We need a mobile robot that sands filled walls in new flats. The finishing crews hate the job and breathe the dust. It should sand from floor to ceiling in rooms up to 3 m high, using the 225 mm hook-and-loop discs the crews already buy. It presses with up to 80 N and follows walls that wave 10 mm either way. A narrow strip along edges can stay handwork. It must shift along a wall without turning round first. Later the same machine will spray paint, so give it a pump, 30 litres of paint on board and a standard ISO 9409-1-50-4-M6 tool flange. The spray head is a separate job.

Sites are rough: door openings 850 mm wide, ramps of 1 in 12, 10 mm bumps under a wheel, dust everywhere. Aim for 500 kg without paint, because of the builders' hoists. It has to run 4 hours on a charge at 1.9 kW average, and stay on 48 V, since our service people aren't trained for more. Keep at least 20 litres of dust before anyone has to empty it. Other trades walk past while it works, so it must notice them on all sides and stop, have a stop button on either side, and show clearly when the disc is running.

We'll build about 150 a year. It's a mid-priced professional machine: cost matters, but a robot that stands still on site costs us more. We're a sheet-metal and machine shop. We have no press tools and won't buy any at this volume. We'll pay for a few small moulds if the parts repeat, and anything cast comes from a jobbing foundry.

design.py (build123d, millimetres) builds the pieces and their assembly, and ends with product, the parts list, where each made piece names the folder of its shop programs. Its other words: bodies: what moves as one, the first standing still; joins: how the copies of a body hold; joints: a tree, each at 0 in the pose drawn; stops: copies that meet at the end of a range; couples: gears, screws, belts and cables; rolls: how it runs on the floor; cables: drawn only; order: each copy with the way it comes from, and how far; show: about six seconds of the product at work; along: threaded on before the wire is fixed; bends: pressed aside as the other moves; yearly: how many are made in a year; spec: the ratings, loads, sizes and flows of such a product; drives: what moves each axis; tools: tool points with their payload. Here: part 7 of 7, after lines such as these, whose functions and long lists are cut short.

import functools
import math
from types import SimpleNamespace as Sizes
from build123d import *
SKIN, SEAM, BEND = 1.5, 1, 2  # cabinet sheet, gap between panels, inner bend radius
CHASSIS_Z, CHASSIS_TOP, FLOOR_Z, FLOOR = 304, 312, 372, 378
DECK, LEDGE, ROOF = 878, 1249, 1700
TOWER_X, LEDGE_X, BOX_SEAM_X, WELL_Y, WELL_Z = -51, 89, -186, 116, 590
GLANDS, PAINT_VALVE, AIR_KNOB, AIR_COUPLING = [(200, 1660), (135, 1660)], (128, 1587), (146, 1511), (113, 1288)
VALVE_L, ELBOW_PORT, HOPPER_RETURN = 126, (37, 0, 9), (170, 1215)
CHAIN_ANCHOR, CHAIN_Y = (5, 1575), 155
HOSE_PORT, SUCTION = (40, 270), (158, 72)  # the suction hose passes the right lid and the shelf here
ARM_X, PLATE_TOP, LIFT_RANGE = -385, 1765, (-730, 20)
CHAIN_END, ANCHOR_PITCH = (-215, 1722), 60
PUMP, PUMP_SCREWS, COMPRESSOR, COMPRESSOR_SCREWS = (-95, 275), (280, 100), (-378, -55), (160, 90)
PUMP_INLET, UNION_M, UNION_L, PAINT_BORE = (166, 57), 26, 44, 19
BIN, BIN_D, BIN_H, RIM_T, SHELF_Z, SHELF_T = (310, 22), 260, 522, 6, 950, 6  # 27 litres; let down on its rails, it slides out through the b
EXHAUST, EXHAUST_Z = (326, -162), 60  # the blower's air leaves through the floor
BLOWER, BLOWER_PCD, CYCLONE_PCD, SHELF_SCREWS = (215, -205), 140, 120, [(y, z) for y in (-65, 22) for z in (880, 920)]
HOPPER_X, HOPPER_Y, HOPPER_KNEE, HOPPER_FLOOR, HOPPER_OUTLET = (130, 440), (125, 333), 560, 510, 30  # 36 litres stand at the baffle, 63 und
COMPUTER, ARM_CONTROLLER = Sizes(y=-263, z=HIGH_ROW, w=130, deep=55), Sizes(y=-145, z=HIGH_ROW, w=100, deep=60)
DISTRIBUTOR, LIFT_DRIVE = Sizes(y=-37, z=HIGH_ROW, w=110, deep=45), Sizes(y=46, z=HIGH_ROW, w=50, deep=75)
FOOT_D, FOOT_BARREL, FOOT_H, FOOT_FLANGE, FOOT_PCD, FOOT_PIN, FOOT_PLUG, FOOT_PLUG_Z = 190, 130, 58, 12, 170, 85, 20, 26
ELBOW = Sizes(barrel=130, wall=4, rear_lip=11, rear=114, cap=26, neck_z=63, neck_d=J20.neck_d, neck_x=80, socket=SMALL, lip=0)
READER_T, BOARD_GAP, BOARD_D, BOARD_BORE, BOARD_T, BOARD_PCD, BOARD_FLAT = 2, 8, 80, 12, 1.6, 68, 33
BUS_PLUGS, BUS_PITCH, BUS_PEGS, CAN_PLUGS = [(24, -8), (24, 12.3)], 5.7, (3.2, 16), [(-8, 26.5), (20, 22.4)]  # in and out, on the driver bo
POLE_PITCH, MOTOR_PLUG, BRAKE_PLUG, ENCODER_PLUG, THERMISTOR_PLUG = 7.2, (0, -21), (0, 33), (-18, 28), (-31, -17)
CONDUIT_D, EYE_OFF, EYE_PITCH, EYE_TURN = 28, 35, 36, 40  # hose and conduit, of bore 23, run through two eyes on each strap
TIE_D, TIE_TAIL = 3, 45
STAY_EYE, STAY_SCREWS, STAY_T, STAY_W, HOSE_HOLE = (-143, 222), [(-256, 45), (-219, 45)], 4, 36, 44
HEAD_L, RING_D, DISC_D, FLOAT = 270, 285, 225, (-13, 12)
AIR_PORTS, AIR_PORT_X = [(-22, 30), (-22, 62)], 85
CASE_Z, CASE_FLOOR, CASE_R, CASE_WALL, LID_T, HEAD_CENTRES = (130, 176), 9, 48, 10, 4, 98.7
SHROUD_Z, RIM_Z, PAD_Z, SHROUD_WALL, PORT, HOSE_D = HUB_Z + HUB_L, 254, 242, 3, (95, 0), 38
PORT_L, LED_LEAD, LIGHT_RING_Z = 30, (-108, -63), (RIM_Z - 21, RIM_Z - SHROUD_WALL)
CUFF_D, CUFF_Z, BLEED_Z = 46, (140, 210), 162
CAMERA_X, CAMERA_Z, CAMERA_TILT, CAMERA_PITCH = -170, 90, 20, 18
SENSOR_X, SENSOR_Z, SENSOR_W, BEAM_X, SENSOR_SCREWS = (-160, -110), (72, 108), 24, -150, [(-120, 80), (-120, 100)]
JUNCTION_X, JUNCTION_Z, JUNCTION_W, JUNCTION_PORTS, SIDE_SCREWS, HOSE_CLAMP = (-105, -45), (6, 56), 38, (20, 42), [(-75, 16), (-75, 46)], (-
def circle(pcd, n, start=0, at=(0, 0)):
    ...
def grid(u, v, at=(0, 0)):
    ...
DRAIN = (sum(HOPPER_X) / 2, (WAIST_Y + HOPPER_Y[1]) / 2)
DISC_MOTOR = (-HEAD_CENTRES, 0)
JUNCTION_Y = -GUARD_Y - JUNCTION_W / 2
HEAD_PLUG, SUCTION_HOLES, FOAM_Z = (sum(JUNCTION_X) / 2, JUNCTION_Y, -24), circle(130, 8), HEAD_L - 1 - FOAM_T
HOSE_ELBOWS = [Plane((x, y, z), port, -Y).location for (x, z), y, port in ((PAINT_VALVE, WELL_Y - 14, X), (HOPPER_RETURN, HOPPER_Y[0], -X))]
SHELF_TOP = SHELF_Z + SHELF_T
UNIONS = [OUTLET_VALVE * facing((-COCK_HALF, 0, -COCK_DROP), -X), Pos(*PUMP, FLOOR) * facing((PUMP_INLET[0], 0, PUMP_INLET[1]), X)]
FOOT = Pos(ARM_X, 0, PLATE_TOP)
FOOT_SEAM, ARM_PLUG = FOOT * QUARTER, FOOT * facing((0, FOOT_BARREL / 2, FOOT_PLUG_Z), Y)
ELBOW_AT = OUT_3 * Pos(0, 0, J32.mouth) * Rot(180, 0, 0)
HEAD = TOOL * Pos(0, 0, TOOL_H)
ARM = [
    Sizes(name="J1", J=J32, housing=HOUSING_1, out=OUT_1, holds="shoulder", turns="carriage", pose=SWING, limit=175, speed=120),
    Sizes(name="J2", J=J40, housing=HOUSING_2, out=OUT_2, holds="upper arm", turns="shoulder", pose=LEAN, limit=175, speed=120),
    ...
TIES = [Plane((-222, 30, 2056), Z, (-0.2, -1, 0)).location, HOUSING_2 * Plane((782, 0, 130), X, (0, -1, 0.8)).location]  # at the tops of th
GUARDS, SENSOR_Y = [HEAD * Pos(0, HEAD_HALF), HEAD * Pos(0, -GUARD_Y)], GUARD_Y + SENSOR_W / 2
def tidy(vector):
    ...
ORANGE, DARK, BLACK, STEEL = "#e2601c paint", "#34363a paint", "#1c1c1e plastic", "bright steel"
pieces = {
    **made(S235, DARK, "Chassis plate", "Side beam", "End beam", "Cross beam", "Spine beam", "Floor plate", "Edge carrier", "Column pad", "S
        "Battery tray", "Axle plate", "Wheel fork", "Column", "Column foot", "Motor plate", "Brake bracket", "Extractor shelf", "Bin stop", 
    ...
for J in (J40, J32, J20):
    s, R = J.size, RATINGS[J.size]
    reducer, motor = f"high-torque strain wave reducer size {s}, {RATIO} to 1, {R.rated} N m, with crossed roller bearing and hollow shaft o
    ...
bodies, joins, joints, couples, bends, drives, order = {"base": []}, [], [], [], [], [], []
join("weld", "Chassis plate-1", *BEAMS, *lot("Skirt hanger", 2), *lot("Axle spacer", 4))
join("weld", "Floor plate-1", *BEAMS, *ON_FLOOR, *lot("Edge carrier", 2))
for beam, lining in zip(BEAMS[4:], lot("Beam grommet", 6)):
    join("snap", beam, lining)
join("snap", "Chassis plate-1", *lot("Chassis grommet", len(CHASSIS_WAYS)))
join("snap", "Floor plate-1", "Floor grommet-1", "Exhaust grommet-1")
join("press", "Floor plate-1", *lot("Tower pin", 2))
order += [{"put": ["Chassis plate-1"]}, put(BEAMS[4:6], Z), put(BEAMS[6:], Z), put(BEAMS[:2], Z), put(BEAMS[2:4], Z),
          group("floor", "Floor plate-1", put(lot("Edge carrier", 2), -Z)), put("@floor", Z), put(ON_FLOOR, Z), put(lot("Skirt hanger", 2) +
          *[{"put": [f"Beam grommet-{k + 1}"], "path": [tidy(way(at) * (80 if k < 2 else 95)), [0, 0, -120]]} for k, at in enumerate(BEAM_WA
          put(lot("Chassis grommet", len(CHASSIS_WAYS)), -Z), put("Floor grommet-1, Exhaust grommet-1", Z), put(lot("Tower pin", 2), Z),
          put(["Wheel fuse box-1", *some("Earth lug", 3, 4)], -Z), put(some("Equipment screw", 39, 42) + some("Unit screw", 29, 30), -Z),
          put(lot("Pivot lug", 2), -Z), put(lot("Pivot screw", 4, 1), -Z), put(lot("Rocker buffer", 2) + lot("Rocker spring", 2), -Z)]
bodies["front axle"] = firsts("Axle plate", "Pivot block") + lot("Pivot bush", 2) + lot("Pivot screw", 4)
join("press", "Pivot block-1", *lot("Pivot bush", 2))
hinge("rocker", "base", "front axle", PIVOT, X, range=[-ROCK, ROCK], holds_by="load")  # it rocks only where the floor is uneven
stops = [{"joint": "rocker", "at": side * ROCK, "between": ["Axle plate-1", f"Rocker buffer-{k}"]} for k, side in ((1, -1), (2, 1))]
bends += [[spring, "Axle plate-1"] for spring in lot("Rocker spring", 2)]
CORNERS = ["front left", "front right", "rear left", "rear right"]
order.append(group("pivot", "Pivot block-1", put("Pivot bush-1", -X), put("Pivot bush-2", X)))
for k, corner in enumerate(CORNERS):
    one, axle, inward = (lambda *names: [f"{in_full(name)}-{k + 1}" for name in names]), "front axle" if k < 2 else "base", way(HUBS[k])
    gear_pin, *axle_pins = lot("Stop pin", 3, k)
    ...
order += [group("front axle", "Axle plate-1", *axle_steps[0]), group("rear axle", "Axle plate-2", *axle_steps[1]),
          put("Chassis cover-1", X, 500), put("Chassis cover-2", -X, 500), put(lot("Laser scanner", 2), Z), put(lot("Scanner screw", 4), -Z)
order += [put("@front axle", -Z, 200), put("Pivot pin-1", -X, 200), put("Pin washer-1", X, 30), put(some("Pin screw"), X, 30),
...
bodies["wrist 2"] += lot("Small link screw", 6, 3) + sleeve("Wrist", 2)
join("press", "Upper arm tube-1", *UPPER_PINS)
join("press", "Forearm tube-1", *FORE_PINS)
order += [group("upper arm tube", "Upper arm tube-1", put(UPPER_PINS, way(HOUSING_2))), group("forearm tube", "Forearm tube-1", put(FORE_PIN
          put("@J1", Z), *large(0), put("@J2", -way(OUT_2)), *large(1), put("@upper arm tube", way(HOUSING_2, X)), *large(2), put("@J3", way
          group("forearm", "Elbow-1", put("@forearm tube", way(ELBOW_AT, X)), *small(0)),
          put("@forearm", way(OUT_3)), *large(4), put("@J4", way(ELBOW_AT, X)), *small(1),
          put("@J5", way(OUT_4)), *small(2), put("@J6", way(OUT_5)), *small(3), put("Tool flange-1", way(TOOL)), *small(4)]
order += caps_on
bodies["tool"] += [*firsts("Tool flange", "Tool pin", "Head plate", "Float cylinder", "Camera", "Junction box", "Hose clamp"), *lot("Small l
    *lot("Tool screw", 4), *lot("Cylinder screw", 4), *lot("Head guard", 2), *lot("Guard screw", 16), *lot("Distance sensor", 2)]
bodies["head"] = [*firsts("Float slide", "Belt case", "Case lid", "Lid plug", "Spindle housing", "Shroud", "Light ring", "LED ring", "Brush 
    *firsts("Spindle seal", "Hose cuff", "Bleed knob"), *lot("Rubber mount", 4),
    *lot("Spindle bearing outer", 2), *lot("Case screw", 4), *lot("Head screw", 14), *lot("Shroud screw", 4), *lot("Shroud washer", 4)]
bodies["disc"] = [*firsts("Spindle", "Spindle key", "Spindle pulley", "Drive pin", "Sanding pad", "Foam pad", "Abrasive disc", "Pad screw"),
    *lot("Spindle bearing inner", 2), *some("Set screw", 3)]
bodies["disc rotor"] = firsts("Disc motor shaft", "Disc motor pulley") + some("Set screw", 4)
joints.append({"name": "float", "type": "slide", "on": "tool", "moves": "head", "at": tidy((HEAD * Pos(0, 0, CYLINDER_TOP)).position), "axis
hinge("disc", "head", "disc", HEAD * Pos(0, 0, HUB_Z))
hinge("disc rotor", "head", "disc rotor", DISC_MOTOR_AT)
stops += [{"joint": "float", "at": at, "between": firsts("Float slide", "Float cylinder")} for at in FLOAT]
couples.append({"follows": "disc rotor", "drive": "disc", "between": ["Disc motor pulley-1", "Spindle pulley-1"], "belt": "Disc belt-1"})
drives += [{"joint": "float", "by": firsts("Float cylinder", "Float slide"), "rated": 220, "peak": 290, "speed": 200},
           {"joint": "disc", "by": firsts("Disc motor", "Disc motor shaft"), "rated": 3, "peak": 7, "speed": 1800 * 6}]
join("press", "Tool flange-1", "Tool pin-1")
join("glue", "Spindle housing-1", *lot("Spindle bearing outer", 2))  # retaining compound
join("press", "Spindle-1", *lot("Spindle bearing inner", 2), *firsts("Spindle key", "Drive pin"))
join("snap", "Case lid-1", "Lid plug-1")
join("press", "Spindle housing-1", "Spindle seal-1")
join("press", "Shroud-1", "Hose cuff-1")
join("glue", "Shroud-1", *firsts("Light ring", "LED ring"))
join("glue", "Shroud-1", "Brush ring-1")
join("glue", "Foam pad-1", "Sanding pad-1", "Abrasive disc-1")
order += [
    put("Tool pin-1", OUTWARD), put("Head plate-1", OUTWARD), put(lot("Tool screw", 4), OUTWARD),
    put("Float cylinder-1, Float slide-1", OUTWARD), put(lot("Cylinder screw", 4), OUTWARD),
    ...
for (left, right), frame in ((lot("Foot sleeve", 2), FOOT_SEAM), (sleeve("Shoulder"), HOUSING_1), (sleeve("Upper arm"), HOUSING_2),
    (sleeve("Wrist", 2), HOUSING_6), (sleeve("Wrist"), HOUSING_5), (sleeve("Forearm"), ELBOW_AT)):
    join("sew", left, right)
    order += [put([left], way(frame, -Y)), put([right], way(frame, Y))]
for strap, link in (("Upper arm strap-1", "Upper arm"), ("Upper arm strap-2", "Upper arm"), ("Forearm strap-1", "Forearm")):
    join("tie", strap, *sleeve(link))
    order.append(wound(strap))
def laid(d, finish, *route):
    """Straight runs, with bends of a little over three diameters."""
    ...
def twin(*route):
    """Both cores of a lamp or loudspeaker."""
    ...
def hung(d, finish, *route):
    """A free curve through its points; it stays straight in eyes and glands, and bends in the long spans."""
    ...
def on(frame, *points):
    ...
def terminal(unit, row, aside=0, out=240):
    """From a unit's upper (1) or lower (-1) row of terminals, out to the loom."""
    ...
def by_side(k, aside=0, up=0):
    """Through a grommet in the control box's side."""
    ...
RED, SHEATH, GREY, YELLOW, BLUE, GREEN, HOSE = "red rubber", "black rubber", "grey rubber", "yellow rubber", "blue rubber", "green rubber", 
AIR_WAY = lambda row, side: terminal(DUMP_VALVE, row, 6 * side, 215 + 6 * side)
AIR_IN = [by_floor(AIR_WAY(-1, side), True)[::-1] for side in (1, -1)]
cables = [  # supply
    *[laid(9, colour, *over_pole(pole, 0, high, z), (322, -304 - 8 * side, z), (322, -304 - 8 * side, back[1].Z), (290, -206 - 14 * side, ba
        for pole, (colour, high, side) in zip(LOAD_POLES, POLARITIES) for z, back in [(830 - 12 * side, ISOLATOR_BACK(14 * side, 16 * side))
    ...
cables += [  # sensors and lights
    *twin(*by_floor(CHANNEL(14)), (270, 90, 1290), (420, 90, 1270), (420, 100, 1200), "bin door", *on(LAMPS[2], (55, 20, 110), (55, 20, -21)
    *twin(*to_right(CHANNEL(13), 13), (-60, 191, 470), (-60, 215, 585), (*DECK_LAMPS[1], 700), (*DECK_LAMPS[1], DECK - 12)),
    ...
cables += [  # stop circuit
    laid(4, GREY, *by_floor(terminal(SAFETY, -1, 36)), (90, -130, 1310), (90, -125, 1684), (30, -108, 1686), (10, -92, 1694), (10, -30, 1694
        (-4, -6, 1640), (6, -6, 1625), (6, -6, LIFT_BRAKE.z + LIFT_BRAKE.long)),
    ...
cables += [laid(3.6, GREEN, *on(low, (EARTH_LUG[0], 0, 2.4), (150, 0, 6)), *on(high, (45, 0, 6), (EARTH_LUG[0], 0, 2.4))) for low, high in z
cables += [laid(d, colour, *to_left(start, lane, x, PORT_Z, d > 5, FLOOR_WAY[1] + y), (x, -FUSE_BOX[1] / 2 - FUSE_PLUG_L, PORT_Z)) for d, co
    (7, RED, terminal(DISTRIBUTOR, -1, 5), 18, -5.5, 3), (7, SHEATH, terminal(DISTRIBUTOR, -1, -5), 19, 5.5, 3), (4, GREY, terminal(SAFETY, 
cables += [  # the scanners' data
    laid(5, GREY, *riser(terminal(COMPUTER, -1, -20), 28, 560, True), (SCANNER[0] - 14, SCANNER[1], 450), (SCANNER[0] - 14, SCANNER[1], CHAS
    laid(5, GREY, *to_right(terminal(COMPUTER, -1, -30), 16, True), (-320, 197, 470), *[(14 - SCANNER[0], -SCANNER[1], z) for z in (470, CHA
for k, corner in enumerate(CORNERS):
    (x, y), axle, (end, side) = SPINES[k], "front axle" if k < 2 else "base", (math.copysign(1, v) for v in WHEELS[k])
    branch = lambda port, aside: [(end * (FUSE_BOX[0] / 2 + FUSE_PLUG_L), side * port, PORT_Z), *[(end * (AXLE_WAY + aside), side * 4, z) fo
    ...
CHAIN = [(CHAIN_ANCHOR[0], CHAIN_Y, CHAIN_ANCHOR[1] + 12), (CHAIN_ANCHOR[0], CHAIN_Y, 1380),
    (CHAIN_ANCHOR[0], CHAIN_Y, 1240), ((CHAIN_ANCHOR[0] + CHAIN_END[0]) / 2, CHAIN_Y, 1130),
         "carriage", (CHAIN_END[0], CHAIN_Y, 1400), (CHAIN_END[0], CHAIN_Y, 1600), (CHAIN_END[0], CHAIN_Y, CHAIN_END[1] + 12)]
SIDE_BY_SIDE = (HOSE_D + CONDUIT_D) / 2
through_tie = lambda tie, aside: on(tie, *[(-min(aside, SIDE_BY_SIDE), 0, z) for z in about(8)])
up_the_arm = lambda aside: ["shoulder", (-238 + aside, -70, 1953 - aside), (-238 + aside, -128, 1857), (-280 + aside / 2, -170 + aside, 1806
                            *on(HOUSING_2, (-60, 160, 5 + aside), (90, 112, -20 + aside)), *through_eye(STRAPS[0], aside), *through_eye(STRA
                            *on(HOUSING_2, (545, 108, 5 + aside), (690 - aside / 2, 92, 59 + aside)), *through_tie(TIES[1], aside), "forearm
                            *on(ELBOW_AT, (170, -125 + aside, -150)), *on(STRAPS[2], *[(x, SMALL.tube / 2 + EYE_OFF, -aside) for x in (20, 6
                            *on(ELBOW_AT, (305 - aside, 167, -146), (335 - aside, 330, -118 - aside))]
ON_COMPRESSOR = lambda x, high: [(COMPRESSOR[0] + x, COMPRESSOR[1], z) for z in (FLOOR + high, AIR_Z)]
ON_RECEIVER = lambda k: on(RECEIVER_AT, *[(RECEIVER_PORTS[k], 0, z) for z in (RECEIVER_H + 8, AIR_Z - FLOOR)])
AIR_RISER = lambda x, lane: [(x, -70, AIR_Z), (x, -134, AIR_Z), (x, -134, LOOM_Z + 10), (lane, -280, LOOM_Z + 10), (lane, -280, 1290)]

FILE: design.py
def out_of_tower(gland, aside, up, y):
    """Out of the control box, through a gland, and over into the chain."""
    x, z = GLANDS[gland][0] + aside, GLANDS[gland][1] + up
    return [*by_side(gland, aside, up), *[(x, WELL_Y + out, z) for out in (-10, -6, 34, 42)], (x - 45, y, z + 8), (45, y - 12, z - 15), (CHAIN_ANCHOR[0] + 4, CHAIN_Y, 1612), *CHAIN]


cables += [
    hung(40, "#1c1c1e rubber", *CHAIN),
    hung(HOSE_D, HOSE, (*SUCTION, SHELF_TOP + 200), (*SUCTION, SHELF_Z), (*SUCTION, 680), (105, 177, 556), (*HOSE_PORT, 680),
        (*HOSE_PORT, DECK), (*HOSE_PORT, 1000), (20, 235, 1250), (45, 215, 1450), (-15, 222, 1545), (-75, 240, 1450),
         (-110, 255, 1330), (-175, 255, 1390), "carriage", *[(*STAY_EYE, PLATE_TOP + z) for z in (-90, -15, 25)], (-185, 130, 1960), *through_tie(TIES[0], 0), *up_the_arm(0),
         "wrist 1", (-810, 375, 2235), (-950, 430, 2300), "tool", *on(HEAD * Pos(HOSE_CLAMP), (-60, 0, 0), (0, 0, 0), (60, 0, 0)), *on(HEAD, (62, 94, 34), (102, 48, 58)),
         "head", *on(HEAD, (*PORT, CUFF_Z[0] - 18), (*PORT, CUFF_Z[0]))),
    # From the chain on, the head's two cables and two air lines, 18 across together, lie in one conduit of bore 23
    hung(CONDUIT_D, SHEATH, "carriage", CHAIN[-1], (CHAIN_END[0], CHAIN_Y, 1760), (-208, 112, 1900), *through_tie(TIES[0], EYE_PITCH), *up_the_arm(EYE_PITCH)),
    hung(CONDUIT_D, "#c8b496 rubber", "forearm", up_the_arm(EYE_PITCH)[-1], "wrist 1", (-800, 345, 2215), (-915, 300, 2290), "tool", *on(HEAD * Pos(HEAD_PLUG), (-70, 4, -75), (0, 0, -18), (0, 0, 0))),
    hung(10, YELLOW, *terminal(DISTRIBUTOR, 1, 10, 195), (210, 15, 1634), *out_of_tower(0, 3.7, 0, 200)),
    hung(7, GREY, *terminal(COMPUTER, 1, 5, 205), (222, -200, 1634), (200, 10, 1638), *out_of_tower(0, -5, 0, 192)),
    hung(9, SHEATH, *terminal(ARM_CONTROLLER, 1, 35, 210), (205, -60, 1662), (155, 0, 1668), *out_of_tower(1, 0, -4, 182),
        (-235, 175, 1790), *on(FOOT, *[(x, y, FOOT_PLUG_Z) for x, y in ((40, 215), (-120, 225), (-190, 180), (-130, 150), (-35, 150), (0, 118))]), *on(ARM_PLUG, (0, 0, 27))),
    laid(6, BLUE, *ON_COMPRESSOR(44, 135), *ON_RECEIVER(1)[::-1]),
    laid(6, BLUE, *ON_RECEIVER(0), *ON_COMPRESSOR(-35, 120)[::-1]),
    laid(6, BLUE, *ON_RECEIVER(2), *AIR_RISER(-242, 330), (190, 40, 1290), (AIR_KNOB[0] + 30, 92, 1290), (AIR_KNOB[0] + 30, 86, AIR_KNOB[1]), (AIR_KNOB[0] + 5, WELL_Y - 14, AIR_KNOB[1])),
    laid(6, BLUE, (AIR_KNOB[0] + 30, 91, 1330), *[(x, WELL_Y - SKIN - 6, AIR_COUPLING[1]) for x in (AIR_KNOB[0] + 30, AIR_COUPLING[0] + 30)]),
    laid(6, BLUE, (AIR_KNOB[0] - 4, WELL_Y - 14, AIR_KNOB[1]), *[(AIR_KNOB[0] - 4, 85, z) for z in (AIR_KNOB[1] - 25, 1315)], *AIR_IN[0]),
    laid(6, BLUE, *ON_COMPRESSOR(-15, 120), *AIR_RISER(-252, 345), *AIR_IN[1]),
    *[hung(6, GREY, *AIR_WAY(1, side), (228 + 6 * side, 45, 1560), (222 + 6 * side, 30, 1645), (175, 30 + 4 * side, 1662), *out_of_tower(1, 3.2 * side, 4.6, 176 + 2 * side))
        for side in (-1, 1)],
    laid(HOSE_D, HOSE, (*EXHAUST, SHELF_TOP), (*EXHAUST, FLOOR_Z - 4)),
    hung(HOSE_D, HOSE, (*BIN, SHELF_TOP + 320), (*BIN, SHELF_TOP + 340), (BIN[0] + 45, BIN[1] - 45, 1340), (385, -90, 1260), (350, -95, 1130),
        (270, -70, SHELF_TOP + 170), (BLOWER[0], BLOWER[1] + 105, SHELF_TOP + 170), (BLOWER[0], BLOWER[1] + 85, SHELF_TOP + 170)),
    hung(PAINT_BORE + 8, SHEATH, *on(UNIONS[0], (0, 0, UNION_L), (0, 0, UNION_L + 4)), *on(UNIONS[1], (0, 0, UNION_L + 4), (0, 0, UNION_L))),
    # The pressure hose lies in a burst sleeve
    laid(12, BLUE, (PUMP[0] + 144, PUMP[1], 505), (108, PUMP[1], 505), (80, 107.5, 535), (80, 107.5, 1380), (215, 104, 1440), *on(HOSE_ELBOWS[0], (87, 0, 9), ELBOW_PORT)),
    laid(10, SHEATH, (PUMP[0] + 122, PUMP[1] - 60, 505), (PUMP[0] + 122, 107.5, 505), (PUMP[0] + 122, 107.5, HOPPER_RETURN[1]), (100, 107.5, HOPPER_RETURN[1]),
        *on(HOSE_ELBOWS[1], ELBOW_PORT))]
from_gland = lambda k, out: [(JUNCTION_X[0] - 15 - x, JUNCTION_Y, JUNCTION_PORTS[k]) for x in (0, out)]
cables += [laid(d, colour, "tool", *on(HEAD, *way_there[:-1]), body, *on(HEAD, way_there[-1])) for d, colour, body, way_there in (
    (7, YELLOW, "head", [*from_gland(0, 45), (-150, -30, -16), (*DISC_MOTOR, -16), (*DISC_MOTOR, CASE_Z[0] - 98)]),
    (3, GREY, "tool", [*from_gland(1, 20), (-140, -55, 42), (-50, -48, 42), (-24, -45, 42)]),
    (3, GREY, "tool", [*from_gland(1, 25), (-145, -SENSOR_Y, SENSOR_Z[0])]),
    (3, GREY, "tool", [*from_gland(1, 30), (-150, SENSOR_Y, 42), (-145, SENSOR_Y, SENSOR_Z[0])]),
    (3, GREY, "tool", [*from_gland(1, 38), (-158, -50, 48), (CAMERA_X + 5.5, -50, CAMERA_Z - 15)]))]
cables += twin("tool", *on(HEAD, *from_gland(1, 14), (-132, -58, 50)), "head", *on(HEAD, (*LED_LEAD, 195), (*LED_LEAD, LIGHT_RING_Z[1] - 3)))
cables += [laid(4, SHEATH, "tool", *on(HEAD, (JUNCTION_X[1] + 12, JUNCTION_Y, start), (AIR_PORT_X, JUNCTION_Y, start), (AIR_PORT_X + 50, y - 35, z), (AIR_PORT_X + 50, y, z), (AIR_PORT_X, y, z)))
           for start, (y, z) in zip(JUNCTION_PORTS, AIR_PORTS)]

# Two cable ties bind hose and conduit together, and their tails are left standing
TIE_LOOP = [*circle(HOSE_D + TIE_D, 8)[:3], *circle(CONDUIT_D + TIE_D, 8, 90, (-SIDE_BY_SIDE, 0))[:5], *circle(HOSE_D + TIE_D, 8, 270)[:3], (HOSE_D / 2 + TIE_TAIL, 0)]

cables += [hung(TIE_D, BLACK, body, *on(tie, *TIE_LOOP)) for tie, body in zip(TIES, ("carriage", "upper arm"))]

# The arm bus passes each joint through its cable tube, and each link through its neck. The board lies face down, so its y is the housing's -y.
BUS_CORES = [  # four of 2.5 mm2 in PTFE, and the CAN lead: place in a tube, lane beside a motor, pins in the plugs in and out
    *[Sizes(d=2.8, finish=finish, tube=at, lane=lane, pins=[(x + pin[0], pin[1] - y) for x, y in BUS_PLUGS]) for finish, at, lane, pin in zip(
        (SHEATH, SHEATH, RED, RED), [circle(5.2, 5)[k] for k in (3, 2, 4, 1)], (-6, 6, -3, 3), grid(BUS_PITCH, BUS_PITCH))],
    Sizes(d=3, finish=GREY, tube=(2.6, 0), lane=0, pins=[(x, -y) for x, y in CAN_PLUGS])]
BUS_IN, BUS_OUT, U_TURN = 0, 1, 36


def to_plug(J, start, pin):
    return [(*start, -J.board_z - U_TURN), (*pin, -J.board_z - U_TURN), (*pin, -J.board_z - BOARD_T)]


def by_tube(J, plug, core):
    return [(*core.tube, J.out_z + J.web), (*core.tube, J.out_z), *to_plug(J, core.tube, core.pins[plug])]


def by_neck(J, plug, core):
    beside = Vector(J.case / 2 + 4.5, core.lane)
    behind = beside.rotate(Axis.Z, math.copysign(20, BUS_PLUGS[plug][1]))
    return [(beside.X, beside.Y, -J.neck_z), *to_plug(J, (behind.X, behind.Y), core.pins[plug])]


for k, joint in enumerate(ARM):
    J, before, outside = joint.J, ARM[k - 1], joint.J.brake / 2 + 5
    for core in BUS_CORES:
        arrives = on(joint.housing, *(by_tube if k < 2 else by_neck)(J, BUS_IN, core))
        leaves = [before.holds, *on(before.housing, *(by_neck if k < 3 else by_tube)(before.J, BUS_OUT, core)[::-1])] if k else [
            "carriage", *on(FOOT, *[(core.lane, y, FOOT_PLUG_Z) for y in (FOOT_BARREL / 2 - 10, 0)])]
        between = ["forearm", *on(ELBOW_AT, (0, -core.lane, -ELBOW.neck_z))] * (k == 3)
        cables.append(laid(core.d, core.finish, *leaves, *between, joint.holds, *arrives))
    # Each phase is a core of its own: 4 mm2, and 1 mm2 in the wrist
    cables += [laid(J.core, RED, joint.holds, *on(joint.housing, (x, J.stator / 2 - 4, -J.coil_z), (x, outside, 3 - J.brake_z), *to_plug(J, (x, outside), (phase * POLE_PITCH, -MOTOR_PLUG[1]))))
               for phase in (-1, 0, 1) for x in [phase * (J.core + 0.4)]]
    cables += [laid(2, GREY, joint.holds, *on(joint.housing, (0, -J.brake / 2, 10 - J.reader_z), (0, -outside, 4 - J.reader_z), *to_plug(J, (8, -outside), (0, -BRAKE_PLUG[1])))),
               laid(1.5, GREY, joint.holds, *on(joint.housing, (0, J.stator / 2 - 3, -J.coil_z), (0, outside + J.core / 2 + 1, 5 - J.brake_z),
                   *to_plug(J, (-J.core / 2, outside + J.core / 2 + 0.6), (THERMISTOR_PLUG[0], -THERMISTOR_PLUG[1])))),
               laid(2, GREY, joint.holds, *on(joint.housing, *[(ENCODER_PLUG[0], -ENCODER_PLUG[1], -z) for z in (J.reader_z + READER_T, J.board_z)]))]

STROKE = [(0, 0, 0), (20, -8.5, -9), (46, -6.5, -7), (69.5, 6, 7)]
sanding = lambda pose, turns: {"J1": pose[0], "J2": pose[1], "J3": pose[2], "J4": pose[2] - pose[1], "J5": pose[0], "disc": 360 * turns}
steer = lambda angle: {f"{corner} steering": angle for corner in CORNERS}
show = [{"move": {"J1": -12, "J2": -14, "J3": -24, "J4": -10, "J5": -12, "float": FLOAT[0]}, "seconds": 0.7},
    {"move": steer(45), "seconds": 0.4}, {"move": steer(0), "seconds": 0.4},
        {"move": sanding(STROKE[0], 0), "seconds": 0.8}, {"move": {"float": 5, "disc": 360}, "light": True, "seconds": 0.3},
        *[{"move": sanding(pose, 3 + 2 * k), "seconds": 0.5, "steady": True} for k, pose in enumerate(STROKE[1:])],
        {"move": {"lift": -400, "J6": 30, "disc": 360 * 11}, "seconds": 1},
        *[{"move": sanding(pose, 13 + 2 * k), "seconds": 0.5, "steady": True} for k, pose in enumerate(STROKE[2::-1])],
        {"move": {"lift": 0, "J6": 0, "float": 0, "disc": 360 * 21}, "seconds": 1}]

product = {
    "name": "Wall grinding mobile robot",
    "yearly": 150,
    "pieces": pieces, "bodies": bodies, "joins": joins, "joints": joints, "stops": stops, "couples": couples, "bends": bends,
    "drives": drives, "cables": cables, "order": order, "show": show,
    "rolls": {"along": [-1, 0, 0], "wheels": [[f"{corner} wheel", f"Tyre-{k + 1}"] for k, corner in enumerate(CORNERS)]},
    # The arm carries 11 kg: the head takes 8, and 3 are left for hose and dust
    "tools": [{"on": "Abrasive disc-1", "at": tidy((HEAD * Pos(0, 0, HEAD_L)).position), "payload_kg": 3}],
    "spec": {"grams": 500000, "volts": 48, "watts": 1900, "run_hours": 4, "loads": [{"on": "Abrasive disc-1", "newtons": 80, "way": [1, 0, 0]}],
             "flows": [{"of": "paint", "bar": 0.1, "in": [*DRAIN, HOPPER_FLOOR - 2], "out": tidy(*on(UNIONS[0], (0, 0, UNION_L - 2))), "bore": 16}]},
}
